The small fabrication shops that buy our ready-made welding cells from the catalogue keep asking for a robot that copes with parts that never sit in quite the same place. I want our own floor-mounted six-axis arm, with an arc torch and a laser sensor that finds the seam ahead of the torch. Plan on about 300 a year.

It has to reach 2,010 mm to the wrist centre and carry 10 kg at the flange, with that load's centre up to 80 mm beyond the flange and 60 mm off its axis. It must repeat to 0.1 mm at the wire. I want it to work all the way round its base, swing the stretched-out arm a quarter turn in 1.5 s, and turn the torch half a turn either way. The last 700 mm behind the wrist has to go into frame openings 220 mm wide, and the torch cable mustn't hang where it catches on clamps. The torch runs 350 A at 35% duty, and none of that current may stray into the arm or the sensor. The cell frame takes 320 kg, torch and sensor included.

It has to fit what we already sell. The floor plate has four M16 threads on a 335 mm square and two 12 mm dowels, 130 and 167.5 mm from the centre lines, on opposite corners. Our tools bolt to a flange with a 62 h7 spigot, eight M4 on a 56 mm circle and a 4 mm pin. The wire feeder needs four M6 threads on 70 by 100 mm, up on the arm. Our cabinet supplies 200 V servo drives, 2 kW on average. We build cells and run our own machine shop. We have no forming presses or permanent moulds to give to this arm, and two fitters with a hoist will put each one together.

## Design

## Reach and what it loads

Reach sets the link lengths. The shoulder stands 150 mm ahead of the base axis, the lower arm is 760 mm, and the forearm runs 1,082 mm forward from a point 200 mm above the elbow joint. Stretched out, that gives 150 + 760 + √(200² + 1,082²) = 2,010 mm.

I estimate the moving parts at 43 kg (lower arm), 25 kg (elbow), 18 kg (forearm and fork) and 3 kg (wrist), plus the 10 kg load. The worst static case is the arm stretched level:

- **J2:** (43 × 0.35 + 25 × 0.78 + 18 × 1.42 + 3 × 1.9 + 10 × 2.04) × 9.81 ≈ 850 N m.
- **J3:** the same sum from the elbow gives about 280 N m.
- **J5:** 98 N × √(0.18² + 0.06²) m = 19 N m, plus about 2 N m for the wrist itself.
- **J6:** 98 N × 0.06 m = 5.9 N m.
- **J1** carries no weight, only inertia of about 140 kg m². A quarter turn in 1.5 s needs 2.8 rad/s², or 390 N m, plus what the motor's own rotor takes.

## Where the cable and the motors go

| Choice | Taken | Rejected, and why |
|---|---|---|
| Torch cable | Through the forearm and the flange | Outside: a 22 mm cable bends on a 66 mm radius, so its loop beside the 184 mm fork makes 250 mm. The opening is 220 |
| J5 and J6 motors | In the fork | At the elbow, with two nested tubes: 3 mm walls and 1 mm gaps cut the 45 mm passage to 29. The torch cable and a sensor lead side by side take 28, and they have to twist in there |
| Forearm axis | 200 mm above J3 | In line with J3: the J3 motor, 100 mm square, would block the straight entry for the wire |
| J1 motor | Beside the axis, with a spur pair | On the axis: it would close the harness's way up the middle |
| Links below the elbow | Ductile iron | Aluminium of the same section bends more than twice as far, and the mass limit leaves room for iron |

The two motors in the fork weigh 1.4 kg each and stand about 0.85 and 0.78 m from the elbow. They cost J3 22 N m.

## Torque, axis by axis

| Axis | Needs, N m | Motor and gearing | Gives, rated N m |
|---|---|---|---|
| J1 | 390 + rotor | 9.8 N m; spur 24:78, cycloidal 36.75 | about 870 from the motor; reducer rated 980 |
| J2 | 850 | 9.8 N m; cycloidal 120 | 1,000 |
| J3 | 280 | 4.9 N m; cycloidal 104 | 412 |
| J4 | 21 + fork's own offset | 0.64 N m; bevel 22:60, strain wave 30 | 30 |
| J5 | 21 | 0.64 N m; belt 24:36, strain wave 50 | 25 |
| J6 | 5.9 | 0.64 N m; belt, bevel and spur, 22 in all | 12 |

Efficiencies are taken as 0.85 for cycloidal, 0.65 for strain wave and 0.88 for gears and belts. All six motors have a brake and a multi-turn encoder.

Pilots centre the reducers and links, bolts carry the torque by friction, and one diamond pin clocks each of these joints. At J3, ten M10 bolts at 45 kN hold 10 × 45,000 × 0.15 × 0.038 = 2,570 N m against a 1,029 N m peak.

The forearm hangs on the J4 reducer's own bearing. A steel sleeve bolted to the forearm runs back to a second bearing 233 mm behind it, which shares the bending moment. The sleeve's 45 mm bore is the cable passage.

## Play at the wire

The J1 spur teeth are each thinned 0.04 mm. That leaves 0.08 mm at a 78 mm radius, ahead of a 36.75 reduction: 0.08 / 78 / 36.75 × 2,010 = 0.06 mm at the wrist centre, at full reach.

J6 has its last reduction at the flange, so nothing behind it hides play. Its wheel is split into two halves, and four 25 N springs at 25.5 mm press them against opposite flanks of the pinion with 2.6 N m. The torch and sensor ask for about 1.6 N m.

## A full circle with a solid stop

A fixed stop would take a bite out of the circle. A pin under the turret instead pushes a steel slider along a groove in the base, 12 degrees either way, until it meets a polyurethane buffer. J2 and J3 have buffers 2 degrees past their ranges.

## Harness and welding current

Ten lines form a 36 mm harness. Clips grip it in the base and in the turret, with 690 mm between them, so half a turn twists it 180 / 0.69 = 261 degrees a metre. The cables are rated for 360. It rises through a lined 51 mm bore. The lines for the upper arm then climb the lower arm in a conduit behind a cast guard.

The torch cable starts at a plug behind the J4 sleeve, in line with the wire feeder. Its 1,160 mm take up the worst 190 + 210 degrees of J4 and J6: 345 degrees a metre, where it too is rated for 360.

The 50 mm² welding lead gives off 350² × 0.35 × 0.00037 = 16 W/m, so everything sharing its conduit is insulated for 105 °C; how warm the bundle gets has to be measured. A 3 mm phenolic flange, insulating screw bushes and a ceramic pin separate the torch from the arm. The bushes limit the eight M4 screws to 1.5 kN each. As tightened, friction still holds 8 × 1,500 × 0.15 × 0.028 = 50 N m, twice the J6 peak; what creep in the bushes and the flange leaves of it is to be tested warm.

## Materials and processes at 300 a year

| Pieces | Material | Process, and what it asks |
|---|---|---|
| Base, turret, lower arm | Ductile iron | Sand cast, milled; 3 mm of stock on machined faces |
| Elbow housing and cap, J4 gear case, forearm tube, fork, wrist body | Aluminium A356, T6 where loaded | Sand cast, milled |
| Two fork covers | Aluminium A356 | Sand cast from a pattern plate; 1.2° draft outside, 1.6° inside |
| J1 and J6 spur gears | 16MnCr5 | Turned, hobbed, case-hardened, ground |
| Sleeves, J4 input tube, trunnion | C45 | Turned and drilled; both sleeves are ground where their seals run, the J4 sleeve also for its bearing |
| Cross shaft, tool flange | 42CrMo4 | Turned and drilled; the shaft's keyway is milled |
| Sensor housing, clamp, bracket, window frame | 6061-T6 | Milled from plate or block |
| Plates and lids | Steel or aluminium sheet | Laser cut, flat |
| Insulating flange and ring; harness liner | Phenolic laminate; acetal | Turned |

Sand casting suits shapes with closed cavities, such as the lower arm's box section, and needs no permanent mould. The forearm tube may hold a shrinkage void. That stays open until the first castings are X-rayed; if one shows, the tube's sections or risers must change before release. Reducers, motors, bevel gears, belts, bearings, torch neck and torch mount are bought.

## Building and servicing it

The turret, with the J1 reducer bolted under it, is lowered over the base sleeve and bolted from below. Lower arm, elbow, J4 drive, forearm and fork follow. The wrist is built and shimmed on the bench, then set between the fork's cheeks. The J5 reducer and the trunnion go in from outside.

The wrist motors slide on slotted plates to tension their belts, behind one cover each. Reamed holes take a gauge pin to zero J1 to J5, and a gauge across the wrist zeroes J6. Three M12 threads take the hoist.

## Check against the brief

- **Reach 2,010 mm:** met.
- **10 kg at the stated offset:** met for J3 to J6 on rated torque with estimated masses. J2, J4 and J5 have the least in hand, 15 to 20%. For J2 it isn't shown yet: its 150 N m also has to carry the cables and the wire feeder, whose masses are still open. They must be added to its sum before its motor and reducer are released, and J2 is to be tested with them fitted.
- **Repeat to 0.1 mm:** to be tested with the torch and sensor fitted. Missed for a tool that turns J6 with the full 5.9 N m: it overcomes the springs, and 0.08 / 33.2 × 70 ≈ 0.17 mm of play can show at the wire. Before the J6 wheel is released, its four springs must outdo that torque, with more than 5.9 / (4 × 0.0255) = 58 N each; whether such springs fit in the wheel, and what they add to tooth load and wear, has to be worked out.
- **Quarter turn in 1.5 s:** met by calculation; to be tested.
- **Full circle:** met, ±180 degrees.
- **Torch half a turn either way:** the joint gives ±210 degrees. The slack of the sensor leads at those ends is to be tested.
- **220 mm opening:** met with the fork upright, 184 mm over its covers. Rolled about 40 degrees by J4, it needs about 235 mm: missed there. Question to the buyer, before the fork and its covers are released: may the cell's programs keep J4 near upright inside such openings? If not, the fork and its covers have to be bevelled along their edges as far as the motors and belts allow, and whether that is enough has to be worked out.
- **Torch cable out of the way:** met along the forearm; missed at the fork, where the slack bows about 45 mm below the cheeks with the wrist bent 60 degrees down. Before the fork is released, its cheeks must reach lower than the cable, which then hangs between them; how low has to be worked out with J5 straight and at both ends of its range, clear of the wrist, torch and sensor, and it makes the rolled fork bulkier. Two 6 mm sensor leads and the sensor's air line still run outside at the wrist.
- **350 A and stray current:** two insulation barriers at the wrist and an insulating ring under the sensor clamp; to be tested. The wire is live back to the feeder, so the feeder's bracket has to insulate it from the elbow.
- **Seam found ahead of the torch:** the laser and camera aim at a point about 123 mm ahead of the wire; whether they find the seam beside a burning arc is to be tested.
- **320 kg:** met on estimate, 283 kg.
- **Floor, flange and feeder patterns:** met. The foot has four 18 mm holes for M16 on a 335 mm square and two 12 mm dowel holes at 130 and 167.5 mm; the flange has the 62 h7 spigot, eight M4 on 56 mm and a 4 mm pin hole; the elbow has four M6 on 70 by 100 mm.
- **200 V, 2 kW average:** voltage met; the average is to be tested on a real weld cycle.
- **No forming presses or permanent moulds:** met; our own pieces are sand cast, machined or laser cut flat, except the wound J6 springs and the battery's circuit board, which need neither.
- **Two fitters with a hoist:** to be tested. The turret has threads for the hoist; the base and the lower arm need slings.

Trade-offs I accept:

- J5 motion turns J6, and the controller must take that out.
- The screws between the forearm tube's flanges need an L-key or ball-end key.
- The sensor's spatter shield gives up its lower corners. Square, 56 mm wide and 9 mm above the root, it would strike both plates of a fillet weld, so its lower end is cut to a right-angled point. With the torch midway between the plates, that clears each by 9 / √2 = 6 mm.

The model doesn't have these changes yet: it still has the 25 N springs in the J6 wheel, and the fork without the lower cheeks or the bevels that it and its covers may need.

design.py (build123d, millimetres) builds the pieces and their assembly, and ends with product, the parts list, where each made piece names the folder of its shop programs. Its other words: bodies: what moves as one, the first standing still; joins: how the copies of a body hold; joints: a tree, each at 0 in the pose drawn; stops: copies that meet at the end of a range; couples: gears, screws, belts and cables; followers: pushed along until they touch; cables: drawn only; order: each copy with the way it comes from, and how far; show: about six seconds of the product at work; stands: false if it is held, hung or bolted down; mounted: what a wall, door or bench holds; pushed: stays until it is moved on; carries: the load of its use; yearly: how many are made in a year; spec: the ratings, loads, sizes and flows of such a product; drives: what moves each axis; tools: tool points with their payload. Part 1 of 6:

FILE: design.py
"""Six-axis hollow-wrist welding robot, 2,010 mm reach, 10 kg, with arc torch and laser seam sensor."""
import functools
import math

from build123d import *


# ---------------------------------------------------------------- axes
SHOULDER_X, SHOULDER_Z = -150, 505
LOWER_ARM = 760
ELBOW_RISE = 200
FOREARM = 1082
FLANGE = 100
WRIST_TILT = 30
STOCK = 3  # on cast faces that are machined
FIT, CAST_FIT = 0.03, 0.1  # come off turned and milled pilots
PRESS = 0.02  # on the seats of the large bearings
LIGHT_PRESS, JOURNAL_PRESS = 0.01, 0.008  # on the shafts of the thin and of the small bearings
SLIP = 0.02  # where a bearing's other ring slides in, to be bonded with retaining compound
NIP, SHIM = 0.2, 0.5  # the gap that lets a clamp bear on its ring, and the middle size of the shims
# A pilot centres each reducer and link, its bolts carry the torque, and one diamond pin clocks it. The pin's lands lie across the line to the pilot,
# so that the distance between the two may be 0.15 off either way.
DIAMOND_PLAY, DIAMOND_LAND, DIAMOND_FLANK = 0.02, 0.15, 30  # off the head's diameter; its lands, times the diameter; its flanks' angle
DIAMOND_PRESS = {3: 0.01, 4: 0.016, 5: 0.016, 6: 0.016, 8: 0.02, 10: 0.02}  # on its shank, by diameter: ISO 286 p6 in a reamed H7 hole
GAUGE_D = 6  # reamed holes that a pin joins when an axis is zeroed
BUFFER_D, BUFFER_H, BUFFER_M, BUFFER_STUD = 20, 12, 8, 10  # polyurethane stop buffers
OVERRUN = 2  # degrees from the end of a range to its buffer
LEAD = 0.5  # lead-in of seats and spigots
PITCH = {3: 0.5, 4: 0.7, 5: 0.8, 6: 1, 8: 1.25, 10: 1.5, 12: 1.75}
CLEAR = {3: 3.4, 4: 4.5, 5: 5.5, 6: 6.6, 8: 9, 10: 11, 12: 13.5}
HEAD = {3: 5.5, 4: 7, 5: 8.5, 6: 10, 8: 13, 10: 16, 12: 18}
SPOTFACE = {3: 6.5, 4: 8, 5: 10, 6: 11, 8: 15, 10: 18}
X, Y, Z = Vector(1, 0, 0), Vector(0, 1, 0), Vector(0, 0, 1)
PLAN, SIDE, END = Plane.XY, Plane.XZ, Plane.YZ  # offsets of SIDE count toward -y


def frame(at, way):
    return Plane(at, x_dir=Y if abs(way.X) > 0.99 else X - way * way.X, z_dir=way)


def spots(at, way, pcd, count, start=0):
    """A bolt circle; count may be a list of angles."""
    angles = [start + 360 * k / count for k in range(count)] if isinstance(count, int) else count
    return [frame(at, way).from_local_coords((pcd / 2 * math.cos(math.radians(a)), pcd / 2 * math.sin(math.radians(a)))) for a in angles]


def polar(r, angle):
    return r * math.cos(math.radians(angle)), r * math.sin(math.radians(angle))


def about_y(at, r, angles):
    """Places round an axis along y; the angles count from +x toward +z."""
    return [at + Vector(u, 0, v) for u, v in (polar(r, a) for a in angles)]


def swung(u, v, angle):
    """A point of the side view, turned from +x toward +z."""
    return Vector(u, 0, v).rotate(Axis.Y, -angle)


# ---------------------------------------------------------------- servo motors: square, pilot, bolt circle and shaft to their catalogue sizes
BIG = dict(square=130, corner=166, flange=12, stator=135, brake=175, length=208, pilot=110, rise=6, pcd=145, screw=8, shaft=24, reach=55, key=8,
    centre=(8, 19))  # the thread in the shaft's end, DIN 332 DS
MID = dict(square=100, corner=132, flange=10, stator=125, brake=165, length=195, pilot=95, rise=3, pcd=115, screw=6, shaft=19, reach=45, key=6,
    centre=(6, 16))
SMALL = dict(square=60, corner=80, flange=6, stator=62, brake=88, length=110, pilot=50, rise=3, pcd=70, screw=5, shaft=11, reach=30, key=4)
BRAKE_PLUG, BRAKE_PLUG_Z = 18, -155  # on the large motors

# ---------------------------------------------------------------- base
FOOT = 375
FOOT_T = 25
FOOT_R = 15
FOOT_BULGE = 204
ANCHOR_SQUARE = 335
ANCHOR_D = 18
DOWEL_X = 130
DOWEL_D = 12
DRUM_R = 193
DRUM_TOP_R = 190
DRUM_H = 163
DRUM_WALL = 12
BOX_X = 320
BOX_Y = 148
BOX_H = 138
BOX_WALL = 8
HUTCH_X, HUTCH_Y, HUTCH_H = 240, (-58, 122), 202  # battery compartment
PLATFORM_Z, J1_SEAT_Z, J1_BOLT_Z = (89, 103), 105, 84
SLEEVE_D = 60
SLEEVE_BORE = 55
SLEEVE_TOP = 214
SLEEVE_FLANGE = 86
SLEEVE_FLANGE_T = 4
SLEEVE_SCREWS = spots(Z * J1_BOLT_Z, Z, 76, 4, 45)
SLEEVE_CORD, SLEEVE_GROOVE = 2, (63.2, 2.7)  # O-ring 60 x 2, squeezed 20%
SLEEVE_LINER_WALL, SLEEVE_LINER_PRESS, SLEEVE_LINER_COLLAR = 2, 0.08, 58
SLEEVE_LINER_Z = (75, 217)  # it stands out of both ends of the sleeve
FLOOR_PLATE_D, FLOOR_PLATE_T, FLOOR_RECESS = 359, 3, 4
FLOOR_SCREWS = spots(Z * FLOOR_RECESS, Z, 346, 4, 45)
PANEL_T = 4
ANCHORS = [Vector(i * ANCHOR_SQUARE / 2, j * ANCHOR_SQUARE / 2, FOOT_T) for i in (-1, 1) for j in (-1, 1)]
DOWELS = [Vector(i * DOWEL_X, -i * ANCHOR_SQUARE / 2, FOOT_T) for i in (-1, 1)]
PANEL_SCREWS = [Vector(BOX_X, y, z) for y in (-138, 0, 138) for z in (11, 128)]
LID_SCREWS = [Vector(BOX_X, y, z) for y in (-49, 113) for z in (148, 193)]
SOCKETS = [Vector(BOX_X + PANEL_T, y, z) for y, z in ((-92, 50), (30, 44), (30, 99))]  # J1 and J2 power, signals, power of the upper arm
SOCKET_W = 93  # heavy-duty housing 10B
SOCKET_H = 44  # heavy-duty housing 10B
SOCKET_FLANGE = 6  # heavy-duty housing 10B
SOCKET_OUT = 55  # heavy-duty housing 10B
SOCKET_CUT = (64, 35)  # heavy-duty housing 10B
SOCKET_PITCH = (83, 32)  # heavy-duty housing 10B
SOCKET_SCREWS = [s + Vector(0, i * SOCKET_PITCH[0] / 2, j * SOCKET_PITCH[1] / 2) for s in SOCKETS for i in (-1, 1) for j in (-1, 1)]
WELD_SOCKET, WELD_SOCKET_D, EARTH = Vector(BOX_X + PANEL_T, 108, 62), 24, Vector(BOX_X + PANEL_T, 120, 104)
BASE_EARTH, EARTH_WASHER_T = Vector(288, -117, 102), 0.7  # a bare boss inside the box
GAS_INLET, GAS_NUT_T = Vector(BOX_X + PANEL_T, 108, 31), 4
VALVE_W, VALVE_L, VALVE_COIL = 20, 36, 36  # the gas valve behind the inlet, and how far its coil stands from its axis
BOARD_W = 90
BOARD_H = 32
BOARD_T = 1.6
BOARD_PITCH = (82, 24)
BOARD_STAND = 8
BOARD_AT, CELL_AT, CELL_PITCH = Vector(BOX_X - BOARD_STAND, 4, 171), Vector(BOX_X, 78, 171), 44
BOARD_PLUGS = (30, -18)  # battery and encoders, along the board
BOARD_SCREWS = [BOARD_AT + Vector(0, i * BOARD_PITCH[0] / 2, j * BOARD_PITCH[1] / 2) for i in (-1, 1) for j in (-1, 1)]
CELL_SCREWS = [CELL_AT + Y * i * CELL_PITCH / 2 for i in (-1, 1)]

# ---------------------------------------------------------------- J1 drive
RV1 = dict(carrier=176, body=210, flange=250, flange_z=(29, 49), height=67, carrier_pcd=135, case_pcd=230, wheel_z=75, wheel_pcd=88, wheel_pilot=72)
J1_MODULE = 2
J1_TEETH = (24, 78)
J1_FACE = 14
J1_THINNING = 0.04  # off each tooth
J1_RATIO = 36.75
J1_MOTOR_ANGLE = 68
J1_FACE_Z, J1_WHEEL_Z, J1_ROOF_Z = J1_SEAT_Z + RV1["flange_z"][1], J1_SEAT_Z + RV1["wheel_z"], (200, 214)
J1_MOTOR = Vector(*polar(J1_MODULE * sum(J1_TEETH) / 2, J1_MOTOR_ANGLE), 234)
J1_CARRIER_SCREWS = spots(Z * J1_BOLT_Z, Z, RV1["carrier_pcd"], 8)
J1_CASE_SCREWS = spots(Z * J1_FACE_Z, Z, RV1["case_pcd"], 10, J1_MOTOR_ANGLE + 18)
# Grease goes in through the base, under the reducer, rises through it and leaves the pinion's room above the teeth; the inlet is also the drain.
J1_INLET_ANGLE, J1_INLET_R, J1_INLET_Z = 112.5, (54, 194), 96  # between two carrier bolts
J1_OUTLET_R, J1_OUTLET_Z = (126, 190), 205
J1_INLET_WAY, J1_OUTLET_WAY = (Vector(*polar(1, a)) for a in (J1_INLET_ANGLE, J1_MOTOR_ANGLE))
J1_INLET, J1_OUTLET = J1_INLET_WAY * J1_INLET_R[1] + Z * J1_INLET_Z, J1_OUTLET_WAY * J1_OUTLET_R[1] + Z * J1_OUTLET_Z
PLUG_M, PLUG_PITCH, PLUG_L = 12, 1.5, 10  # DIN 906
J1_CARRIER_DOWEL, J1_CASE_DOWEL = spots(Z * J1_SEAT_Z, Z, RV1["carrier_pcd"], 1, 22.5), spots(Z * J1_FACE_Z, Z, RV1["case_pcd"], 1, J1_MOTOR_ANGLE + 180)
J1_DOWEL = (10, 20)
J1_GAUGE = Vector(-197, 0, 0)  # through the turret's rim into the base's block, at J1 = 0

# ---------------------------------------------------------------- J1 harness
# A clip in the base and one in the turret grip it. Between them it lies in a loose loop on the floor plate and rises through the lined sleeve:
# 690 mm take the 180 degrees each way, 260 a metre, and the loop gives the outer lines their 2 mm.
HARNESS_D = 36
CLIP_W, CLIP_WALL, CLIP_TAB, CLIP_HOLE = 15, 3, 2, 31  # DIN 3016, rubber-lined; the hole counts from the harness's axis
CLIP_R = HARNESS_D / 2 + CLIP_WALL
BASE_CLIP, TURRET_CLIP_Z = Vector(125, 25, 32), 226
BASE_CLIP_SCREW, TURRET_CLIP_SCREW = BASE_CLIP + Vector(0, -CLIP_HOLE, CLIP_R), Vector(CLIP_HOLE, -CLIP_R, TURRET_CLIP_Z)
LOOP_R, LOOP_Z = 55, 25
HARNESS_BRACKET_T = 12
HARNESS_BRACKET_Z = TURRET_CLIP_Z - HARNESS_BRACKET_T / 2
HARNESS_BRACKET = [(18, -CLIP_R, 2), (52, -CLIP_R, 6), (74, 10, 10), (156, 10, 6), (156, -8, 6), (80, -8, 6), (60, -37, 10), (18, -37, 2)]
HARNESS_BRACKET_SCREWS = [Vector(x, 1, HARNESS_BRACKET_Z) for x in (124, 146)]  # under the turret's cover
SLEEVE_WAY_D = 70  # machined through the turret's roof and the J1 motor's pad

# ---------------------------------------------------------------- J1 stop
# J1 turns through a full circle, so the turret's pin pushes a solid slider along a groove in the base until it meets a buffer.
# The groove's walls take the side forces; the turret's rim keeps the slider from jumping out.
STOP_PIN, STOP_PIN_PRESS, STOP_PIN_AT = (20, 40), 0.03, Vector(-137, 0, 156)
LEDGE_R, LEDGE_Z, LEDGE_ANGLE = 143, (121, 142), 52
GROOVE_R, GROOVE_W, GROOVE_Z = 164, 22.4, 129
SLIDER_W, SLIDER_T = 21.8, 25
SLIDER_ANGLE = 26
SLIDER_TRAVEL = 12  # degrees each way
SLIDER_TAB = (132, 5, 11)  # the radius that it reaches, half its angle, and its thickness
J1_BUFFER_D, J1_BUFFER_T = 22, 13
J1_BUFFER_ANGLE = SLIDER_ANGLE + SLIDER_TRAVEL + math.degrees(math.asin(J1_BUFFER_D / 2 / GROOVE_R))
J1_BUFFERS = spots(Z * GROOVE_Z, Z, 2 * GROOVE_R, [-J1_BUFFER_ANGLE, J1_BUFFER_ANGLE])

# ---------------------------------------------------------------- turret
RIM_R = 225
RIM_Z = (166, 186)
TURRET_R = (186, 181)
DECK_Z = 290
TURRET_WALL = 10
TRAY_R = 235
TRAY_Z = 221
TRAY_X = -38
COVER_T = 4
DUCT_Y, DUCT_X = -252, 124
DUCT = [(-110, TRAY_Z, 4), (-124, 296, 14), (-50, 316, 25), (7, DECK_Z), (60, DECK_Z), (60, TRAY_Z)]
DUCT_ROOF = [Vector(x, -221, z) for x, z, _ in DUCT[1:3]]
CONDUIT_D = 36
CONDUIT_FOOT = DUCT_ROOF[0] + (DUCT_ROOF[1] - DUCT_ROOF[0]) * 0.48
CONDUIT_WAY = (DUCT_ROOF[1] - DUCT_ROOF[0]).cross(Y).normalized()
CUFF = (CONDUIT_D, 42, 8)  # bore, hole, wall
LEAD_HOLE, GROMMET = Vector(132, 8, 0), (25, 32, COVER_T)  # for the J1 leads
J2_LEAD_HOLE, J2_GROMMET = Vector(-100, 45, DECK_Z + 2), (36, 44, TURRET_WALL + 2)
DRAINS = [Vector(70, -232, TRAY_Z + 8), Vector(168, -164, TRAY_Z + 8)]
DUCT_PLUG = Vector(86, DUCT_Y - 4, 240)  # a plugged spare outlet
SPARE_BOSS = Vector(-116, -178, 204)
RIM_HOLES = [Vector(*polar(198, a), RIM_Z[1] + 1) for a in (160, 200)]
COVER_SCREWS = [Vector(x, y, DECK_Z - COVER_T)
    for x, y in [(40, -243), (118, -243), polar(TRAY_R - 9, -12), polar(TRAY_R - 9, 40), polar(TRAY_R - 9, 96)]]
SHOULDER_R, SHOULDER_Y, SHOULDER_WALL_Y = 122, -96, -62
SHOULDER = Vector(SHOULDER_X, 0, SHOULDER_Z)
PEDESTAL = [(280, -164, 97, -100, 64), (455, -258, 20, -93, 14), (575, -232, -54, -93, 10)]  # z, front, back, near face, corner radius
SHOULDER_SLOPE = [(-54, 655), (124, 284)]  # its far edge, y and z
FEED_LUG_R, FEED_LUG_ANGLES, FEED_LUG_Y = (88, 120), (270, 304), -16  # under the J2 motor; a riser on it feeds the J2 wall
LUG_X, LUG_Y, LUG_T = -168, 135, 13
EYE_BOLTS = [Vector(72, -110, DECK_Z + 11), Vector(-62, 146, DECK_Z)]  # M12, for two legs of the sling
EYE_POST_D = 26  # their bosses run down to the floor, and are fed from there as they freeze
SHOULDER_EYE, SHOULDER_EYE_WAY = SHOULDER + swung(SHOULDER_R + 4, 0, 48) - Y * 79, swung(1, 0, 48)  # for its third leg
TURRET_RIBS = [(-160, 97, -100, -88), (85, 97, -100, -14), (-178, -48, -6, 6), (-58, -46, 66, 172)]  # x and y; they carry the pedestal
RIB_WINDOW = (-76, -12, 232, 272, 14)  # for the cables to the duct

# ---------------------------------------------------------------- J2 and J3 reducers; z from the carrier's face
RV2 = dict(carrier=160, body=186, flange=223, flange_z=(7, 29), height=69, carrier_pcd=130, carrier_n=12, carrier_m=10, case_pcd=204, case_n=12,
    case_m=8, hub=40, seal=62, motor=BIG, motor_z=-29, ratio=120, washer=(0, 0), dowel=(10, 20), dowels=(65, [195]), case_dowel=(8, 20),
    outlet=(128, 15, 9), outlet_sunk=0, inlet=(300, -161), draw_bolt=(45, 56.5))
RV3 = dict(carrier=112, body=128, flange=159, flange_z=(7, 23), height=61, carrier_pcd=76, carrier_n=10, carrier_m=10, case_pcd=144, case_n=12,
    case_m=6, hub=35, seal=47, motor=MID, motor_z=-30, ratio=104, washer=(21, 2), dowel=(8, 20), dowels=(48, [198]), case_dowel=(6, 16),
    outlet=(83, 306, 7), outlet_sunk=4, inlet=(0, -134), draw_bolt=(50, 50))  # its outlet plug lies sunk, clear of the arm's stop lugs
CASE_DOWEL_ANGLE = 15
DRAW_WASHER_T = 1  # a draw bolt (its length, and the height of its seat) pulls each input gear on to the end of its motor's shaft
REDUCER_ROOM = 3  # the arm's bores are machined so far past the reducers
GREASE_WAY_D = 6  # grease goes in through the arm's hub, behind the reducer, and leaves beside the motor's seal
J2_RANGE, J3_RANGE = (-105, 155), (-86, 160)
J2_SEAT_Y = -91
J3_SEAT_Y = -73
CARRIER_PILOT = 5
SEAL_W = 7

# ---------------------------------------------------------------- lower arm, from J2
HUB_R = 117
HUB_Y = (-108, -187)
TOP_R = 81
TOP_Y = (-96, -152)
ARM_WALL = 12
ARM_FRONT = [(-110, 30), (-72, 115, 300), (-30, 240, 400), (-28, 600, 500), (-48, 700, 150), (-70, 745)]
ARM_BACK = [(72, 745), (84, 620, 600), (91, 500, 600), (87, 150, 400), (110, 30)]
ARM_INNER = [(-122, 20), (-156, 170, 400), (-167, 400, 900), (-159, 578, 260), (-104, 700, 40), (-102, 750)]
ARM_OUTER = [(-146, 750), (-154, 700, 100), (-196, 615, 300), (-256, 512, 50), (-256, 257, 50), (-198, 105, 300), (-172, 20)]
ARM_FLOOR = [(-184, 20), (-187, 100), (-203, 170, 300), (-209, 300, 900), (-209, 500, 300), (-200, 560, 100), (-152, 636, 40), (-152, 800)]
ARM_HOLLOW = [(-157, 132, 6), (-166, 175, 400), (-177, 400, 900), (-169, 584, 3), (-177, 584, 3), (-192, 556, 60), (-201, 498, 300), (-201, 300, 900),
    (-195, 172, 200), (-186, 132, 6)]  # closes the arm's section behind the conduit's channel
CORE_HOLES, CORE_HOLE_D = [Vector(30, -150, z) for z in (290, 470)], 28
GUARD_X, GUARD_Z, GUARD_Y = (-33, 93), (250, 514), (-251, -263)
FIXTURE_HOLES = [Vector(x, -150, z) for x, z in ((22, 195), (22, 225), (14, 535), (38, 535))]  # hold the casting while it is milled
J2_LUG_X, J2_GAUGE = (-20, 16), Vector(-8, 0, 142)  # the lug strikes the turret's buffers; its hole lines up at J2 = 0
J2_STOP_R, J2_STOP_Y = (126, 152), (-122, -135)  # the buffers' plane, and the top of their block
J3_DOG_ANGLE, J3_DOG_R, J3_DOG_W, J3_STOP_Y = 185, (87, 107), 22, -87
J3_STOP_LUG = [(85, 0), (108, 0, 2), (108, 12, 6), (92, 29, 4), (72, 29)]  # along and across the dog, from the buffer's foot
J3_GAUGE = (96, -4, 120)  # radius, angle on the arm, and the J3 angle at which the holes line up
# Each buffer: its foot, and the way it faces
J2_BUFFERS = [(SHOULDER + swung(x + s * BUFFER_H, sum(J2_STOP_R) / 2, end - s * OVERRUN) + Y * J2_STOP_Y[0], swung(-s, 0, end - s * OVERRUN))
    for x, end, s in ((J2_LUG_X[0], J2_RANGE[1], -1), (J2_LUG_X[1], J2_RANGE[0], 1))]
J3_STOP_ANGLES = [(J3_DOG_ANGLE - end + s * OVERRUN, s) for end, s in ((J3_RANGE[1], -1), (J3_RANGE[0], 1))]
J3_BUFFERS = [(swung(sum(J3_DOG_R) / 2, s * (J3_DOG_W / 2 + BUFFER_H), a) + Vector(0, J3_STOP_Y, LOWER_ARM), swung(0, -s, a)) for a, s in J3_STOP_ANGLES]

# ---------------------------------------------------------------- elbow, from the J4 axis above J3
BARREL_R, BARREL_X = 70, (-290, -122)
KNUCKLE_R, KNUCKLE_Y = 87, (-78, 24)
JUNCTION = [(-262, -97, 30), (-262, 17, 30), (-222, 57, 30), (-130, 57, 26), (-130, -97, 26)]
STRUT = [(-284, -30), (-284, -78), (-55, -ELBOW_RISE - 65), (29, -ELBOW_RISE + 79), (-134, -74, 22), (-134, -30)]
JUNCTION_Y, CAP_FLANGE_T, CAP_Y = -125, 6, -178
CAP_SCREWS = [Vector(x, JUNCTION_Y, z) for x, z in [(-126, 46), (-236, -104), (-186, -104)]]
SPOUT, SPOUT_WAY, SPOUT_D = Vector(-122, -167, -90), Vector(6, -1, -5).normalized(), 56
LEAD_WINDOW, LINER_X, LINER_T = (-118, -76, -88, -40, 12), (-146, -128), 2
J4_PLUGS = [Vector(x, BARREL_R - 1, 0) for x in (-225, -160)]  # grease inlet and outlet
PAD_X, PAD_Y, PAD_Z = (-241, -171), 50, 82
PAD_W, PAD_BLEND, JUNCTION_BLEND = 18, 7, 9
J4_RATIO = 30
J4_MODULE = 1.5
J4_TEETH = (22, 60)
J4_FACE = 8
J4_BORE = 57
J4_BODY = 116
J4_FLANGE = 136
J4_FLANGE_T = 10
J4_CASE_PCD = 126
J4_OUTPUT = 110
J4_OUT_Z = 16
J4_IN_Z = -44
J4_IN_PCD = 77
J4_MOTOR = Vector(-86, -62, 0)
CASE_R = 67
CASE_T = 12
CASE_PILOT = 104
CASE_PILOT_H = 4
CASE_END = -48
CASE_SCREWS = spots(X * BARREL_X[1], X, 120, [0, 62, 112, 248, 298])
CASE_PLUG_X, CASE_PLUG_R, CASE_PLUG_WAYS = -96, 58, [Vector(0, *polar(1, a)) for a in (31, 273)]  # grease for the bevel gears
J4_BEARING, J4_SEAL = (65, 85, 10), (55, 72, 8)
J4_GAUGE = Vector(0, 81, 0)  # through the fin and the forearm's pointer, at J4 = 0
J4_CASE_DOWEL, J4_OUT_DOWEL = (5, 10), (6, 16)
# The sleeve is the forearm's shaft: its rear bearing takes two thirds of the forearm's moment off the reducer
J4_SLEEVE_D, J4_SLEEVE_BORE, J4_SLEEVE_L = 55, 45, 268
J4_SLEEVE_FLANGE, J4_SLEEVE_FLANGE_T, J4_SLEEVE_RECESS, J4_SLEEVE_PCD = 82, 6, 6.5, 69
FOREARM_BEARING, FOREARM_BEARING_X = (55, 72, 9), -66
# The torch cable ends behind the sleeve in a plug that takes wire, current and gas
POST_L, POSTS = 40, spots(X * CASE_END, X, 96, [275, 330])
PLUG_PLATE_X = CASE_END + POST_L
PLUG_PLATE = [(-14, 14, 13), (8, 14, 13), (55, -24, 7), (-1, -59, 7), (-14, -8, 40)]
TORCH_PLUG_D, TORCH_PLUG_L, WIRE_INLET_D = 30, 22, 16
WIRE_INLET_FLATS = 14  # they key the plug in its plate against the cable's twist
FEEDER_SOCKET = Vector(PLUG_PLATE_X + PANEL_T, 14, -23)

# ---------------------------------------------------------------- forearm and fork, from the wrist centre
TUBE_R = 38
TUBE_X = (377, 790.5)
TUBE_FLANGE_R = (70, 72)
TUBE_FLANGE_X = (395, 759)
TUBE_RIB = 12
TUBE_PILOT = 72
CHANNEL_X, CHANNEL_Y, CHANNEL_Z = (410, 744), 68, 31
TUBE_PCD, TUBE_ANGLES = 98, [q + a for q in (0, 180) for a in (48, 66, 114, 132)]
HEAD_SEAT, HEAD_SEAT_FLOORS = 1.5, ((10.5, 39), (23.5, 30.5))  # flats under the screw heads: depth, and where each begins in y and z
J4_OUT_X = FOREARM + BARREL_X[0] - J4_OUT_Z
NOSE_R = 55
CHEEK_Y = (60, 73)
FORK_COVER_Y = 92
FORK_COVER_WALL = 3.5
COVER_DRAFT = (1.2, 1.6)  # degrees, outside and inside
FORK = [(0, 51), (217, 96, 200), (357, 96, 14), (357, -8, 22), (308, -11, 15), (262, 13, 60), (0, -52)]
WINDOW_X, WINDOW_R = 180, 45
FORK_SCREWS = [(335, 90.5), (203, 86.5), (103, 66.5), (32, 52), polar(50, 200), (48, -34.5), (123, -15.5), (205, 4.5), (314, -4.5), (351.5, 15)]
FORK_PADS, FORK_PAD_Z = [(155, 63), (155, -63)], 86
NOSE_MARK_ANGLE = 160  # a zero mark on the far cheek
NOSE_LUG_ANGLE, NOSE_LUG_H, NOSE_LUG_W = 190, 5, 10  # and one on the near cheek
WINDOW_EDGE = 7
# The wrist motors' rooms are closed: each lead leaves through a slit grommet in the floor, whose hole passes its plug
WRIST_LEAD_HOLES, WRIST_GROMMET = [Vector(238.5, 40.5, 8), Vector(292, -40.5, 8)], (7, 22, 6)
NECK_ROOF_X, NECK_ROOF_Z = 345, 17  # the neck's bore is flat under the J6 motor's room
TORCH_LOOP, TORCH_LOOP_RISE = [(268, 0, 0), (172, 0, -52)], 42  # the torch cable's slack hangs in the fork, and arches over the wrist centre
BELT_PITCH = 3
BELT_W = 9
BELT_Y = 79.5
PULLEY_W = 12
DRIVEN_W, DRIVEN_BORE, DRIVEN_KEY = 11, 10, (3, 6)  # the driven pulleys are keyed, and clamped by an end screw
END_WASHER = (16, 3)
DRIVEN_Y = (BELT_Y - DRIVEN_W / 2 - 0.5, BELT_Y + DRIVEN_W / 2)
SHAFT_END_Y, KEY_Y = DRIVEN_Y[1] - END_WASHER[1] - 0.3, DRIVEN_Y[0] + 1
BELT5, BELT6 = dict(teeth=186, small=24, large=36, angle=12.4), dict(teeth=256, small=24, large=72, angle=10.2)
PLATE_W = 86
PLATE_H = 60
PLATE_T = 6
PLATE_Y = 55
PLATE_PITCH = (76, 40)
PLATE_TRAVEL = 1.5
J5_RATIO = 50
J5_FLANGE = 90
J5_BODY = 72
J5_OUTPUT = 66
J5_CASE_PCD = 82
J5_OUT_PCD, J5_OUT_ANGLES = 58, [-30, 0, 30, 150, 180, 210]  # the driver passes on each side of the tower
J5_WAVE_D = 50
J5_SEAT_Y = 67
J5_OUT_Y = 46
J5_OUT_DOWEL, J5_CASE_DOWEL = (4, 10), (3, 8)
TRUNNION_BEARING, TRUNNION_SEAT_Y = (50, 65, 7), 63
WRIST_GAUGE_D, J5_GAUGE = 4, (-19, -40)  # x and z on the wrist; it lines up with the far cheek's hole when the wrist is straight
J6_GAUGE_X = -47  # the zero gauge bridges this hole in the retainer and the flange's pin

# ---------------------------------------------------------------- wrist, from the wrist centre, the flange toward -z
FORK_GAUGE, GAUGE_PLUG_L = Vector(J5_GAUGE[1], CHEEK_Y[1], -J5_GAUGE[0]), 6  # a plug shuts that hole, which leads under the far cover
EAR_R, EAR_Y, FAR_EAR_R = 50, (36, 58), 34
HEAD_OUTLINE = [(55, -57, 8), (55, 57, 8), (-25, 57, 20), (-55, 36, 20), (-55, -36, 20), (-25, -57, 20)]
HEAD_Z, RETAINER_T = (-88, -50), 9
HEAD_SCREWS = [Vector(x, y, HEAD_Z[0]) for x, y in [(-41, 42), (-41, -42), (44, 46), (44, -46)]]
J6_MODULE = 0.8
J6_TEETH = (17, 83)
J6_SHIFT = 0.5  # plus on the pinion, minus on the wheel
J6_FACE = 7  # of each half of the split wheel
J6_GEAR_Z = -73.5
J6_THINNING = 0.04  # off each tooth; the 0.08 of backlash leaves 0.11 for the errors of centres and run-out
J6_SPRING = dict(wire=0.7, outer=4, active_coils=8, free_length=13, fitted_length=10)  # 25 N each
J6_SPRING_R, J6_SPRING_ANGLES, J6_SPRING_CORNER = 25.5, (30, 90, 210, 270), 0.8
J6_STOP_PIN, J6_STOP_HOLE, J6_STOP_AT = (3, 10), 3.5, polar(27, 150)  # keeps the springs wound while the wheel is out of mesh
MITRE_MODULE = 1
MITRE_TEETH = (18, 27)
MITRE_FACE = 5
MITRE_THINNING = 0.01  # a lapped pair, shimmed to 0.02 of backlash
TOWER_Y = J6_MODULE * sum(J6_TEETH) / 2
TOWER_W = 44
TOWER_D = 36
TOWER_Z = 42
TOWER_BORE = 30
TOWER_CAP_T = 5
TOWER_SCREWS = [Vector(i * 17, TOWER_Y + j * 12.5, TOWER_Z) for i in (-1, 1) for j in (-1, 1)]
TRUNNION_PCD, TRUNNION_ANGLES, TRUNNION_PILOT, TRUNNION_SINK = 39, [30, 150, 210, 330], 32, 6.5
CROSS_BEARINGS, CROSS_SEAT_Y = ((12, 28, 8), (10, 26, 8)), (55.5, 65.5)  # the inner one sits on the bevel pinion's hub
CROSS_D = 8  # in the bevel pinion
PINION_BEARING = (12, 28, 8)
TOP_BEARING = (8, 22, 7)
PINION_SEAT_Z = (-56, 20)
MITRE_WHEEL_BORE = 10
J6_BEARING = (60, 90, 13)
J6_SEAL, J6_INNER_SEAL = (65, 75, 5), (37, 44, 4)
WHEEL_PIN, WHEEL_PIN_Z = (3, 16), 15  # the pins' heights count from the bevel gears' apex
PINION_PIN, PINION_PIN_Z = (3, 11), 19.5
CHAMBER_Z = -58.5  # the roof of the J6 wheel's chamber
BUSH_D = 42
BUSH_BORE = 33
BUSH_FLANGE = 46
BUSH_Z = (-82, CHAMBER_Z, CHAMBER_Z + 2)
J6_WHEEL_BORE, J6_HUB_D, J6_HUB_PLAY = 38, 42, 0.04
J6_RING_RECESS = (48, 3)
SNAP_GROOVE, SNAP_RING = (40.8, 1.6), (45.4, 1.5)  # snap ring SW 42
WRIST_PLUGS = [Vector(-26, 42, -38), Vector(-51, -46, -18), Vector(-56, -25, -72)]  # grease for the bevel gears, a blind mounting thread, grease for the J6 wheel
SPIGOT_D = 62  # hollow-wrist tool flange: 62 h7, 8 x M4 on 56, pin 4 H7
SPIGOT_H = 6  # hollow-wrist tool flange: 62 h7, 8 x M4 on 56, pin 4 H7
FLANGE_BORE = 44  # hollow-wrist tool flange: 62 h7, 8 x M4 on 56, pin 4 H7
FLANGE_PCD = 56  # hollow-wrist tool flange: 62 h7, 8 x M4 on 56, pin 4 H7
FLANGE_PIN = 4  # hollow-wrist tool flange: 62 h7, 8 x M4 on 56, pin 4 H7
J6_GEAR_PCD = 53  # hollow-wrist tool flange: 62 h7, 8 x M4 on 56, pin 4 H7
PIN_AT = spots(-Z * FLANGE, Z, FLANGE_PCD, 1, 22.5)

# ---------------------------------------------------------------- torch and sensor
ADAPTER_D = 66
ADAPTER_T = 10
ADAPTER_HUB = 32
ADAPTER_L = 24
DISC_T, ADAPTER_PILOT = 3, 34  # the insulating flange is part of the adapter's 10 mm
SCREW_BUSH, TOOL_WASHER = (5.5, 9, 1.5), (4.3, 9, 0.8)  # insulating bush: shank, collar, and the collar's height; a steel washer covers it
SHANK_D = 22
SHANK_THREAD, SHANK_NUT, SHANK_KEY = (20, 1), (32, 6), 3  # locknut KM 4
NECK_D = 18
NECK_CORE_D, NECK_BORE, NECK_SHANK = 14, 8, 27  # the live tube, and the length that it stands bare inside the nut
JACKET_T, JACKET_ENDS = 1, (34, 2)  # the dead outer tube begins and ends so far from the neck's ends
NECK_THREAD, NECK_THREAD_L = (10, 1), 12  # for the diffuser
NECK_Z = -200
NECK_RUN = 87
NECK_R = 54
NECK_BEND = 30
NECK_TAIL = 22
NOZZLE_D, NOZZLE_L, NOZZLE_BORE = 20, 90, 17
DIFFUSER_D = 12
DIFFUSER_PITCH = 1
DIFFUSER_L = 66
DIFFUSER_BORE = 6.5
DIFFUSER_FLATS, DIFFUSER_FLATS_Z = 8, (-56, -49)  # for a spanner
DIFFUSER_STEP = -47
COLLAR_D = 14
COLLAR_T = 2
INSULATOR_L = 28
NECK_FLAT = (2, 3)  # depth and length of the flat that keys the neck in its socket
SOCKET_THREAD, SOCKET_END_Z, NUT_Z = (30, 1.5), -218, (-199, -226, -231)  # the nut's top, its shoulder and its end
COLLET_R, COLLET_Z, COLLET_CONE = 10.5, -210.5, 10  # the collet's small end and half its angle
NECK_RING_Z = -205.5  # O-ring 18 x 2
CLAMP_BORE, CLAMP_INSULATOR_L = 21, 28
CLAMP_Z = -246
CLAMP_H = 24
CLAMP_W = 44
CLAMP_EAR = 22
CLAMP_SLIT = 1.5
CLAMP_SCREW_X = 15
CLAMP_PIVOT = -52
TILT_PIN, TILT_PIN_R = (4, 12), 8.5  # beside the pivot, it fixes the sensor's tilt
TONGUE_Y = 6
SENSOR_FOOT_X, SENSOR_FOOT_Z, FRAME_T = (-108, -30), -155, 5  # the window frame closes its foot
SENSOR = [(0, 0), (SENSOR_FOOT_X[0], 0), (SENSOR_FOOT_X[0], SENSOR_FOOT_Z), (SENSOR_FOOT_X[1], SENSOR_FOOT_Z), (SENSOR_FOOT_X[1], -120, 8), (0, -110)]
SENSOR_ROOM = [(-12, -9, 7), (-100, -9, 7), (-100, -149, 7), (-36, -149, 7), (-36, -112, 10), (-12, -103, 7)]
SENSOR_Y = 28
SENSOR_LID_T = 3
SENSOR_FLOOR_Y = -20
SENSOR_PIVOT = Vector(42, 0, -40)
SENSOR_LID_SCREWS = [(-5, -5), (-103.5, -5), (-104, -146), (-6, -104)]
SENSOR_SOCKETS, AIR_AT = [Vector(x, 0, 0) for x in (-80, -48)], Vector(-67, -SENSOR_Y, -143)
BRACKET_SCREWS, SHIELD_SCREWS = [Vector(0, -8, z) for z in (-17, -70)], [Vector(0, y, -97) for y in (-16, 14)]
BRACKET_T = 8
BRACKET_Y = -22
BRACKET_Z = (-82, -8)
BRACKET_HOLES = [SENSOR_PIVOT + Vector(x, -8, 12) for x in (-18, -8)]  # spare threads on its arm
SHIELD_T = 3
SHIELD_Z = (-246, -86)
SEAM = (-63.5, -255)
VIEW_ANGLE = 20
OPTICS_PITCH = 34
GLASS_AT = Vector(-63, 0, SENSOR_FOOT_Z)
GLASS = (54, 26, 2)
COVER_GLASS_T, AIR_GAP = 1, 2.5  # the throw-away glass, and the slot that blows across it
FRAME_SCREWS = [Vector(x, y, SENSOR_FOOT_Z) for x, y in ((-104, 8), (-40, -24))]
OPTICS = [((SEAM[0] - r * math.sin(math.radians(a)), SEAM[1] + r * math.cos(math.radians(a))), a)
    for r, a in ((182, -VIEW_ANGLE / 2), (131, VIEW_ANGLE / 2))]  # laser and camera
AIR_VENTS = [Vector(GLASS_AT.X + x, 19, GLASS_AT.Z) for x in (-16, 0, 16)]  # the cooling air leaves through the window frame
HOLDER = [(-98, -147), (-98, -40), (-16, -40), (-16, -100), (-72, -100), (-72, -147)]
HOLDER_T, HOLDER_SCREWS = 4, [(-90, -48), (-90, -88), (-54, -48)]


# ================================================================ modelling features
def outline(points):
    """A face through corners (u, v) or (u, v, radius)."""
    face = Face(Wire.make_polygon([p[:2] for p in points]))
    for p in points:
        if len(p) > 2:
            face = face.fillet_2d(p[2], [face.vertices().sort_by_distance((p[0], p[1], 0))[0]])
    return face if face.normal_at().Z > 0 else -face


def oblong(u0, u1, v0, v1, r=0):
    return outline([(u, v, r) if r else (u, v) for u, v in ((u0, v0), (u1, v0), (u1, v1), (u0, v1))])


def square(at, width, height, r=0):
    return oblong(at[0] - width / 2, at[0] + width / 2, at[1] - height / 2, at[1] + height / 2, r)


def disc(d, at=(0, 0)):
    return Face(Wire.make_circle(d / 2, Plane((at[0], at[1], 0))))


def sector(r0, r1, a0, a1):
    inner, outer = ([Vector(*polar(r, a)) for a in (a0, (a0 + a1) / 2, a1)] for r in (r0, r1))
    face = Face(Wire([Edge.make_line(inner[0], outer[0]), Edge.make_three_point_arc(*outer), Edge.make_line(outer[2], inner[2]),
        Edge.make_three_point_arc(*inner[::-1])]))
    return face if face.normal_at().Z > 0 else -face


def arc_slot(r, width, angle):
    """A round-ended slot on that radius, so many degrees each side of +x."""
    inner, outer = ([Vector(*polar(r + s * width / 2, a)) for a in (-angle, 0, angle)] for s in (-1, 1))
    tips = [Vector(*polar(r, s * angle)) + Vector(*polar(width / 2, s * (angle + 90))) for s in (-1, 1)]
    face = Face(Wire([Edge.make_three_point_arc(*run)
        for run in (outer, (outer[2], tips[1], inner[2]), inner[::-1], (inner[0], tips[0], outer[0]))]))
    return face if face.normal_at().Z > 0 else -face


def drafted(face, start, end, draft, top):
    """The face extruded up from start to end with draft, its top edge rounded."""
    solid = Solid.extrude(face.moved(Pos(0, 0, start)), Z * (end - start))
    solid = solid.draft(solid.faces().filter_by(Axis.Z, reverse=True), Plane.XY.offset(start), draft)
    return solid.fillet(top, solid.edges().group_by(Axis.Z)[-1])


def grown(face, by):
    return Face(face.outer_wire().offset_2d(by))


def slab(plane, face, start, end, top=0, bottom=0):
    """The face extruded between two offsets of the plane, its ends rounded."""
    solid = Solid.extrude(face.moved(Pos(0, 0, min(start, end))), Z * abs(end - start))
    for radius, which in ((top, -1), (bottom, 0)):
        if radius:
            solid = solid.fillet(radius, solid.edges().group_by(Axis.Z)[which])
    return plane.location * solid


def rod(at, way, d, start, end):
    return Solid.make_cylinder(d / 2, end - start, frame(Vector(at) + way * start, way))


def spun(profile, at=(0, 0, 0), way=Z):
    """A body of revolution from corners (radius, height) or (radius, height, fillet)."""
    return frame(at, way).location * Solid.revolve(SIDE.location * outline(profile), 360, Axis.Z)


def blend(body, other, radius, above=-math.inf):
    """Joins two bodies, with a fillet along their seam from that height up."""
    union = body + other
    seam = [e for e in union.edges() if all(s.shells()[0].distance_to(e @ t) < 1e-4 for s in (body, other) for t in (0.3, 0.7))]
    return union.fillet(radius, [e for e in seam if e.center().Z > above])


def cut(*tools):
    add(list(tools), mode=Mode.SUBTRACT)


features = []  # each machined feature as it is modelled: the shop's programs are written from this list


def seat(name, at, way, d, depth, over=STOCK, core=0, island=0, lead=0, fit=False):
    """A round seat or face, depth below each point; core is the hole already there, island a spigot left standing."""
    places = at if isinstance(at, list) else [at]
    features.append(dict(kind="seat", name=name, at=places, way=way, d=d, depth=depth, over=over, core=core, island=island, lead=lead, fit=fit))
    wall = [(d / 2, -lead), (d / 2 + lead, 0), (d / 2 + lead, over)] if lead and not island else [(d / 2, over)]
    inner = [(island / 2 - lead, over), (island / 2 - lead, 0), (island / 2, -lead)] if lead and island else [(island / 2, over)]
    cut(*[spun(list(dict.fromkeys([(island / 2, -depth), (d / 2, -depth), *wall, *inner])), p, way) for p in places])


def pocket(name, plane, face, level, height, way=None):
    """Clears an outline down to that offset of the plane, from height above it."""
    way = way or plane.z_dir
    floor = plane.offset(level).location * face
    features.append(dict(kind="pocket", name=name, floor=floor, way=way, height=height))
    cut(Solid.extrude(floor, way * height))


def drilled(name, places, way, d, depth, over=0, ream=False, sink=0):
    features.append(dict(kind="ream" if ream else "drill", name=name, at=places, way=way, d=d, depth=depth, over=over, sink=sink))
    mouth = [(d / 2, (d - sink) / 2), (sink / 2, 0)] if sink else [(d / 2, over)]
    cut(*[spun([(0, -depth), (d / 2, -depth), *mouth, (0, over)], p, way) for p in places])


def tapped(name, places, way, m, depth, over=0, through=False, pitch=None):
    """Threads at their major diameter; a blind one has two pitches of tapping drill below it."""
    pitch = pitch or PITCH[m]
    drill = round(m - pitch + 0.01, 1)
    features.append(dict(kind="tap", name=name, at=places, way=way, d=m, depth=depth, over=over, through=through, pitch=pitch, drill=drill))
    below = [(0, -depth)] if through else [(0, -depth - 2 * pitch), (drill / 2, -depth - 2 * pitch), (drill / 2, -depth)]
    cut(*[spun([*below, (m / 2, -depth), (m / 2, over), (0, over)], p, way) for p in places])


def counterbored(name, places, way, m, head, depth, over=0, spotface=0):
    drilled(name, places, way, CLEAR[m], depth, over)
    seat(name + " head", places, way, spotface or SPOTFACE[m], head, over)


def dowelled(name, places, way, pin):
    """Takes half of a dowel pin."""
    drilled(name, places, way, pin[0], pin[1] / 2 + 1, ream=True)


def dowel_holes(places, pin):
    """The other half, in a bought unit whose axis is z."""
    return [rod(p, Z, pin[0] + SLIP, -pin[1] / 2 - 1, pin[1] / 2 + 1) for p in places]


def grease_port(name, point, way, depth, d=GREASE_WAY_D, sunk=0):
    """A plugged way; a long one begins wider."""
    wide = depth - 10 * d if depth > 12 * d else 0
    if wide:
        drilled(name + " way", [point], way, d + 2, wide)
        cut(spun([(0, -wide), (d / 2 + 1, -wide), (0, -wide - 0.3 * (d + 2))], point, way))  # its drill's point
    drilled(name + " way", [point - way * wide], way, d, depth - wide, over=sunk)
    tapped(name, [point], way, PLUG_M, PLUG_L + 3, over=sunk, pitch=PLUG_PITCH)


def threads(places, way, m, depth):
    return [{"male": False, "d": m, "pitch": PITCH[m], "from": list(p), "to": list(p - way * depth)} for p in places]


def shifted(places, by):
    return [p + by for p in places]


def motor_spots(motor, at, way):
    return spots(at, way, motor["pcd"], 4, 45)


def flank(module, teeth, thinning, shift=0):
    """One involute flank from root to tip: radius, and angle from the tooth's middle."""
    pitch, angle = module * teeth / 2, math.radians(20)
    base, root, tip = pitch * math.cos(angle), pitch + (shift - 1.25) * module, pitch + (shift + 1) * module
    roll = lambda r: math.tan(math.acos(min(base / r, 1))) - math.acos(min(base / r, 1))
    low, thickness = max(base, root), module * (math.pi / 2 + 2 * shift * math.tan(angle)) - thinning
    radii = [root] * (root < base) + [low + (tip - low) * k / 4 for k in range(5)]
    return [(r, thickness / (2 * pitch) + roll(pitch) - roll(r)) for r in radii]


def tooth_gaps(module, teeth, z0, z1, thinning, shift=0):
    """What the hob takes out of a blank; a tooth stands on +x."""
    side, edges = flank(module, teeth, thinning, shift), []
    for k in range(teeth):
        up, down, after = ([Vector(*polar(r, math.degrees(s * a) + 360 * n / teeth)) for r, a in side] for s, n in ((-1, k), (1, k), (-1, k + 1)))
        for run in (up, down):
            edges += [Edge.make_line(run[0], run[1])] * (len(run) > 5) + [Edge.make_three_point_arc(*run[-5:-2]), Edge.make_three_point_arc(*run[-3:])]
        edges += [Edge.make_line(up[-1], down[-1]), Edge.make_line(down[0], after[0])]
    return slab(PLAN, Face(Wire.make_circle(module * (teeth / 2 + 3)), [Wire(edges)]), z0, z1)

# ================================================================ base
@functools.cache
def base_casting():
    with BuildPart() as body:
        with BuildSketch() as foot:
            RectangleRounded(FOOT, FOOT, FOOT_R)
            Circle(FOOT_BULGE)
            fillet([v for v in foot.vertices() if abs(math.hypot(v.X, v.Y) - FOOT_BULGE) < 0.1 and min(abs(v.X), abs(v.Y)) > 1], 40)
        add(slab(PLAN, foot.face(), -STOCK, FOOT_T, top=2))
        add(spun([(0, 10), (DRUM_R + 8, 10), (DRUM_R + 8, FOOT_T), (DRUM_R - 0.6, FOOT_T, 6), (DRUM_R - 1, FOOT_T + 8), (0, FOOT_T + 8)]))
        box = slab(END, outline([(-BOX_Y, -STOCK), (BOX_Y, -STOCK), (BOX_Y - 2, BOX_H, 3), (2 - BOX_Y, BOX_H, 3)]), 100, BOX_X + STOCK)
        add(blend(spun([(0, -STOCK), (DRUM_R, -STOCK), (DRUM_TOP_R, DRUM_H), (0, DRUM_H)]), box, 5, above=0))
        add(slab(END, outline([(HUTCH_Y[0] - 1, 100), (HUTCH_Y[1] + 1, 100), (HUTCH_Y[1], HUTCH_H, 3), (HUTCH_Y[0], HUTCH_H, 3)]), HUTCH_X,
            BOX_X + STOCK))
        add(slab(PLAN, oblong(-DRUM_R - 11, -DRUM_R + 6, -15, 15, 2), 138, DRUM_H - 3))  # zero mark block
        add(rod(J1_INLET, J1_INLET_WAY, 24, -10, 0))
    return body.part


@functools.cache
def base_core():
    inside, rear = DRUM_TOP_R - DRUM_WALL, BOX_X - 14
    with BuildPart() as core:
        add(spun([(0, -20), (inside - 12, -20), (inside - 12, 14), (inside + 2, 28, 6), (inside + 1, PLATFORM_Z[0], 8), (92, PLATFORM_Z[0], 4),
            (84, J1_BOLT_Z - STOCK), (SLEEVE_D / 2 - STOCK, J1_BOLT_Z - STOCK),
                  (SLEEVE_D / 2 - STOCK, J1_SEAT_Z + STOCK), (RV1["carrier"] / 2 - STOCK, J1_SEAT_Z + STOCK),
                  (RV1["carrier"] / 2 - STOCK, J1_SEAT_Z + 4 + STOCK), (97, J1_SEAT_Z + 4 + STOCK), (101, PLATFORM_Z[1], 3),
                  (inside, PLATFORM_Z[1], 8), (inside + 1, DRUM_H + 20), (0, DRUM_H + 20)]))
        cut(*[slab(frame((0, 0, 0), Z).rotated((0, 0, a)), oblong(88, DRUM_R, -5, 5), 45, PLATFORM_Z[0] + 2) for a in range(45, 360, 90)])  # ribs
        add(slab(END, oblong(BOX_WALL + 2 - BOX_Y, BOX_Y - BOX_WALL - 2, BOX_WALL, BOX_H - BOX_WALL, 6), 100, rear) - rod((0, 0, 0), Z,
            2 * DRUM_R + 2, -10, 200))
        add(slab(END, oblong(-105, 105, BOX_WALL + 4, 80, 12), 130, 230))  # cable way into the drum
        add(slab(END, oblong(HUTCH_Y[0] + BOX_WALL, HUTCH_Y[1] - BOX_WALL, 100, HUTCH_H - BOX_WALL, 6), HUTCH_X + BOX_WALL, rear))
        add(slab(END, oblong(-130, 130, 19, 120, 10), rear - 5, BOX_X + 20))
        add(slab(END, oblong(-138, -100, 24, 76, 6), rear - 5, BOX_X + 20))  # room behind the power socket's screws
        add(slab(END, oblong(-43, 107, 152, 190, 3), rear - 5, BOX_X + 20))
        cut(slab(PLAN, sector(LEDGE_R, DRUM_R, -LEDGE_ANGLE, LEDGE_ANGLE), LEDGE_Z[0], LEDGE_Z[1] + STOCK))  # ledge of the J1 stop
        cut(slab(END, oblong(-BOX_Y, BASE_EARTH.Y + 9, BASE_EARTH.Z - 9, BASE_EARTH.Z + 9, 6), BASE_EARTH.X - 18, BASE_EARTH.X + STOCK))
        cut(rod(J1_INLET, -J1_INLET_WAY, 20, 0, J1_INLET_R[1] - RV1["carrier"] / 2 - 2))  # rib round the grease way
        cut(rod(BASE_CLIP_SCREW, Z, 18, -STOCK, PLATFORM_Z[0] + 2 - BASE_CLIP_SCREW.Z))
    return core.part


def make_base():
    with BuildPart() as base:
        add(base_casting())
        cut(base_core())
        pocket("foot", PLAN, oblong(-230, BOX_X + 30, -230, 230, 10), 0, STOCK, -Z)
        seat("bolt face", Z * J1_BOLT_Z, -Z, 174, 0, core=SLEEVE_D - 2 * STOCK)
        seat("sleeve seat", Z * J1_BOLT_Z, -Z, SLEEVE_D, J1_SEAT_Z - J1_BOLT_Z + STOCK, over=0, core=SLEEVE_D - 2 * STOCK, fit=True)
        seat("ring groove", Z * J1_BOLT_Z, -Z, *SLEEVE_GROOVE, over=0, core=SLEEVE_D - 2 * STOCK, lead=0.3)
        tapped("sleeve screw", SLEEVE_SCREWS, -Z, 5, 10)
        seat("floor plate recess", Vector(), -Z, FLOOR_PLATE_D + 1, FLOOR_RECESS, over=0, core=328)
        tapped("floor screw", FLOOR_SCREWS, -Z, 4, 9)
        seat("clip face", BASE_CLIP_SCREW, -Z, 26, 0)
        tapped("clip screw", [BASE_CLIP_SCREW], -Z, 6, 12)
        grease_port("grease inlet", J1_INLET, J1_INLET_WAY, J1_INLET_R[1] - J1_INLET_R[0] + 4)
        drilled("grease riser", [J1_INLET_WAY * J1_INLET_R[0] + Z * J1_SEAT_Z], Z, 5, J1_SEAT_Z - J1_INLET_Z, over=STOCK)
        seat("boss", Z * (J1_SEAT_Z + 4), Z, 206, 0, core=RV1["carrier"] - 2 * STOCK)
        seat("carrier seat", Z * (J1_SEAT_Z + 4), Z, RV1["carrier"], 4, over=0, core=SLEEVE_D - 2 * STOCK, lead=LEAD, fit=True)
        pocket("rear face", END, oblong(-170, 170, -25, HUTCH_H + 20, 10), BOX_X, STOCK)
        drilled("anchor", ANCHORS, Z, ANCHOR_D, FOOT_T + STOCK)
        drilled("dowel", DOWELS, Z, DOWEL_D, FOOT_T + STOCK, ream=True)
        drilled("carrier bolt", J1_CARRIER_SCREWS, -Z, CLEAR[12], J1_SEAT_Z - J1_BOLT_Z + STOCK, STOCK)
        tapped("plate screw", PANEL_SCREWS + LID_SCREWS, X, 5, 9)
        seat("earth face", BASE_EARTH, X, 24, 0)
        tapped("earth screw", [BASE_EARTH], X, 6, 12)
        dowelled("carrier dowel", J1_CARRIER_DOWEL, Z, J1_DOWEL)
        drilled("zero gauge", [J1_GAUGE + Z * (DRUM_H - 3)], Z, GAUGE_D, 12, ream=True)
        pocket("stop ledge", PLAN, arc_slot(LEDGE_R + 16.5, 37, LEDGE_ANGLE + 2), LEDGE_Z[1], STOCK)
        pocket("stop groove", PLAN, arc_slot(GROOVE_R, GROOVE_W, J1_BUFFER_ANGLE), GROOVE_Z, LEDGE_Z[1] - GROOVE_Z)
    return base.part


def slider_outline():
    inner = GROOVE_R - SLIDER_W / 2
    with BuildSketch() as slider:
        add([sector(inner, inner + SLIDER_W, -SLIDER_ANGLE, SLIDER_ANGLE), sector(SLIDER_TAB[0], GROOVE_R, -SLIDER_TAB[1], SLIDER_TAB[1])])
        fillet([v for v in slider.vertices() if abs(math.hypot(v.X, v.Y) - inner) < 0.01 and abs(v.Y) < 20], 4.5)
    return slider.face()


def make_j1_stop_slider():
    """Top side down."""
    with BuildPart() as slider:
        add(slab(PLAN, slider_outline(), 0, SLIDER_T))
        pocket("under the tab", PLAN, arc_slot(GROOVE_R - SLIDER_W / 2 - 15.9, 32, 9), SLIDER_TAB[2], SLIDER_T - SLIDER_TAB[2])
    return slider.part


def make_connector_plate():
    with BuildPart() as plate:
        add(slab(PLAN, oblong(2 - BOX_Y, BOX_Y - 2, 3, BOX_H - 2, 3), 0, PANEL_T))
        cut(*[slab(PLAN, square((s.Y, s.Z), *SOCKET_CUT, 2), 0, PANEL_T) for s in SOCKETS],
            rod((WELD_SOCKET.Y, WELD_SOCKET.Z, 0), Z, WELD_SOCKET_D + 0.5, 0, PANEL_T))
        cut(*[rod((p.Y, p.Z, 0), Z, CLEAR[5], 0, PANEL_T) for p in PANEL_SCREWS])
        tapped("socket screw", [Vector(p.Y, p.Z, PANEL_T) for p in SOCKET_SCREWS], Z, 4, PANEL_T, through=True)
        tapped("earth", [Vector(EARTH.Y, EARTH.Z, PANEL_T)], Z, 6, PANEL_T, through=True)
        cut(rod((GAS_INLET.Y, GAS_INLET.Z, 0), Z, 12.5, 0, PANEL_T))
    return plate.part


def make_floor_plate():
    with BuildPart() as plate:
        with BuildSketch():
            Circle(FLOOR_PLATE_D / 2)
            with PolarLocations(FLOOR_PLATE_D / 2, 4):
                RectangleRounded(12, 14, 2, mode=Mode.SUBTRACT)  # notches to lever it out
        extrude(amount=FLOOR_PLATE_T)
        drilled("floor screw", [Vector(p.X, p.Y, FLOOR_PLATE_T) for p in FLOOR_SCREWS], Z, CLEAR[4], FLOOR_PLATE_T, sink=9)
    return plate.part


def make_battery_lid():
    with BuildPart() as lid:
        add(slab(PLAN, oblong(*HUTCH_Y, BOX_H + 1, HUTCH_H, 3), 0, PANEL_T))
        cut(*[rod((p.Y, p.Z, 0), Z, CLEAR[5], 0, PANEL_T) for p in LID_SCREWS])
        tapped("standoff", [Vector(p.Y, p.Z, PANEL_T) for p in BOARD_SCREWS + CELL_SCREWS], Z, 3, PANEL_T, through=True)
    return lid.part


def make_battery_board():
    with BuildPart() as board:
        add(slab(PLAN, square((0, 0), BOARD_W, BOARD_H), 0, BOARD_T))
        with GridLocations(*BOARD_PITCH, 2, 2):
            Hole(1.6)
    return board.part


J1_SLEEVE = [(SLEEVE_BORE / 2 + 1, -SLEEVE_FLANGE_T), (SLEEVE_FLANGE / 2, -SLEEVE_FLANGE_T), (SLEEVE_FLANGE / 2, 0), (SLEEVE_D / 2 - FIT / 2, 0),
    (SLEEVE_D / 2 - FIT / 2, SLEEVE_TOP - J1_BOLT_Z - 3),
             (SLEEVE_D / 2 - 1, SLEEVE_TOP - J1_BOLT_Z), (SLEEVE_BORE / 2 + 0.5, SLEEVE_TOP - J1_BOLT_Z),
             (SLEEVE_BORE / 2, SLEEVE_TOP - J1_BOLT_Z - 0.5), (SLEEVE_BORE / 2, 1 - SLEEVE_FLANGE_T)]


def turned(profile):
    with BuildPart() as part:
        with BuildSketch(Plane.XZ):
            add(outline(profile))
        revolve(axis=Axis.Z)
    return part.part


def ring_profile(bore, d, z0, z1, edge=LEAD):
    return [(bore / 2 + edge, z0), (d / 2, z0), (d / 2, z1), (bore / 2 + edge, z1), (bore / 2, z1 - edge), (bore / 2, z0 + edge)]


def make_j1_sleeve():
    with BuildPart() as sleeve:
        add(spun(J1_SLEEVE))
        drilled("sleeve screw", shifted(SLEEVE_SCREWS, -Z * (J1_BOLT_Z + SLEEVE_FLANGE_T)), -Z, CLEAR[5], SLEEVE_FLANGE_T)
    return sleeve.part


LINER_R = (SLEEVE_BORE / 2 - SLEEVE_LINER_WALL, (SLEEVE_BORE + SLEEVE_LINER_PRESS) / 2)
J1_SLEEVE_LINER = [(LINER_R[0] + 1, SLEEVE_LINER_Z[0]), (LINER_R[1] - LEAD, SLEEVE_LINER_Z[0]), (LINER_R[1], SLEEVE_LINER_Z[0] + 2), (LINER_R[1], SLEEVE_TOP),
    (SLEEVE_LINER_COLLAR / 2, SLEEVE_TOP), (SLEEVE_LINER_COLLAR / 2, SLEEVE_LINER_Z[1]), (LINER_R[0] + 2, SLEEVE_LINER_Z[1]),
    (LINER_R[0], SLEEVE_LINER_Z[1] - 5), (LINER_R[0], SLEEVE_LINER_Z[0] + 4)]


def make_j1_sleeve_liner():
    """The harness turns in its flared acetal bore, and touches no steel."""
    return turned(J1_SLEEVE_LINER)
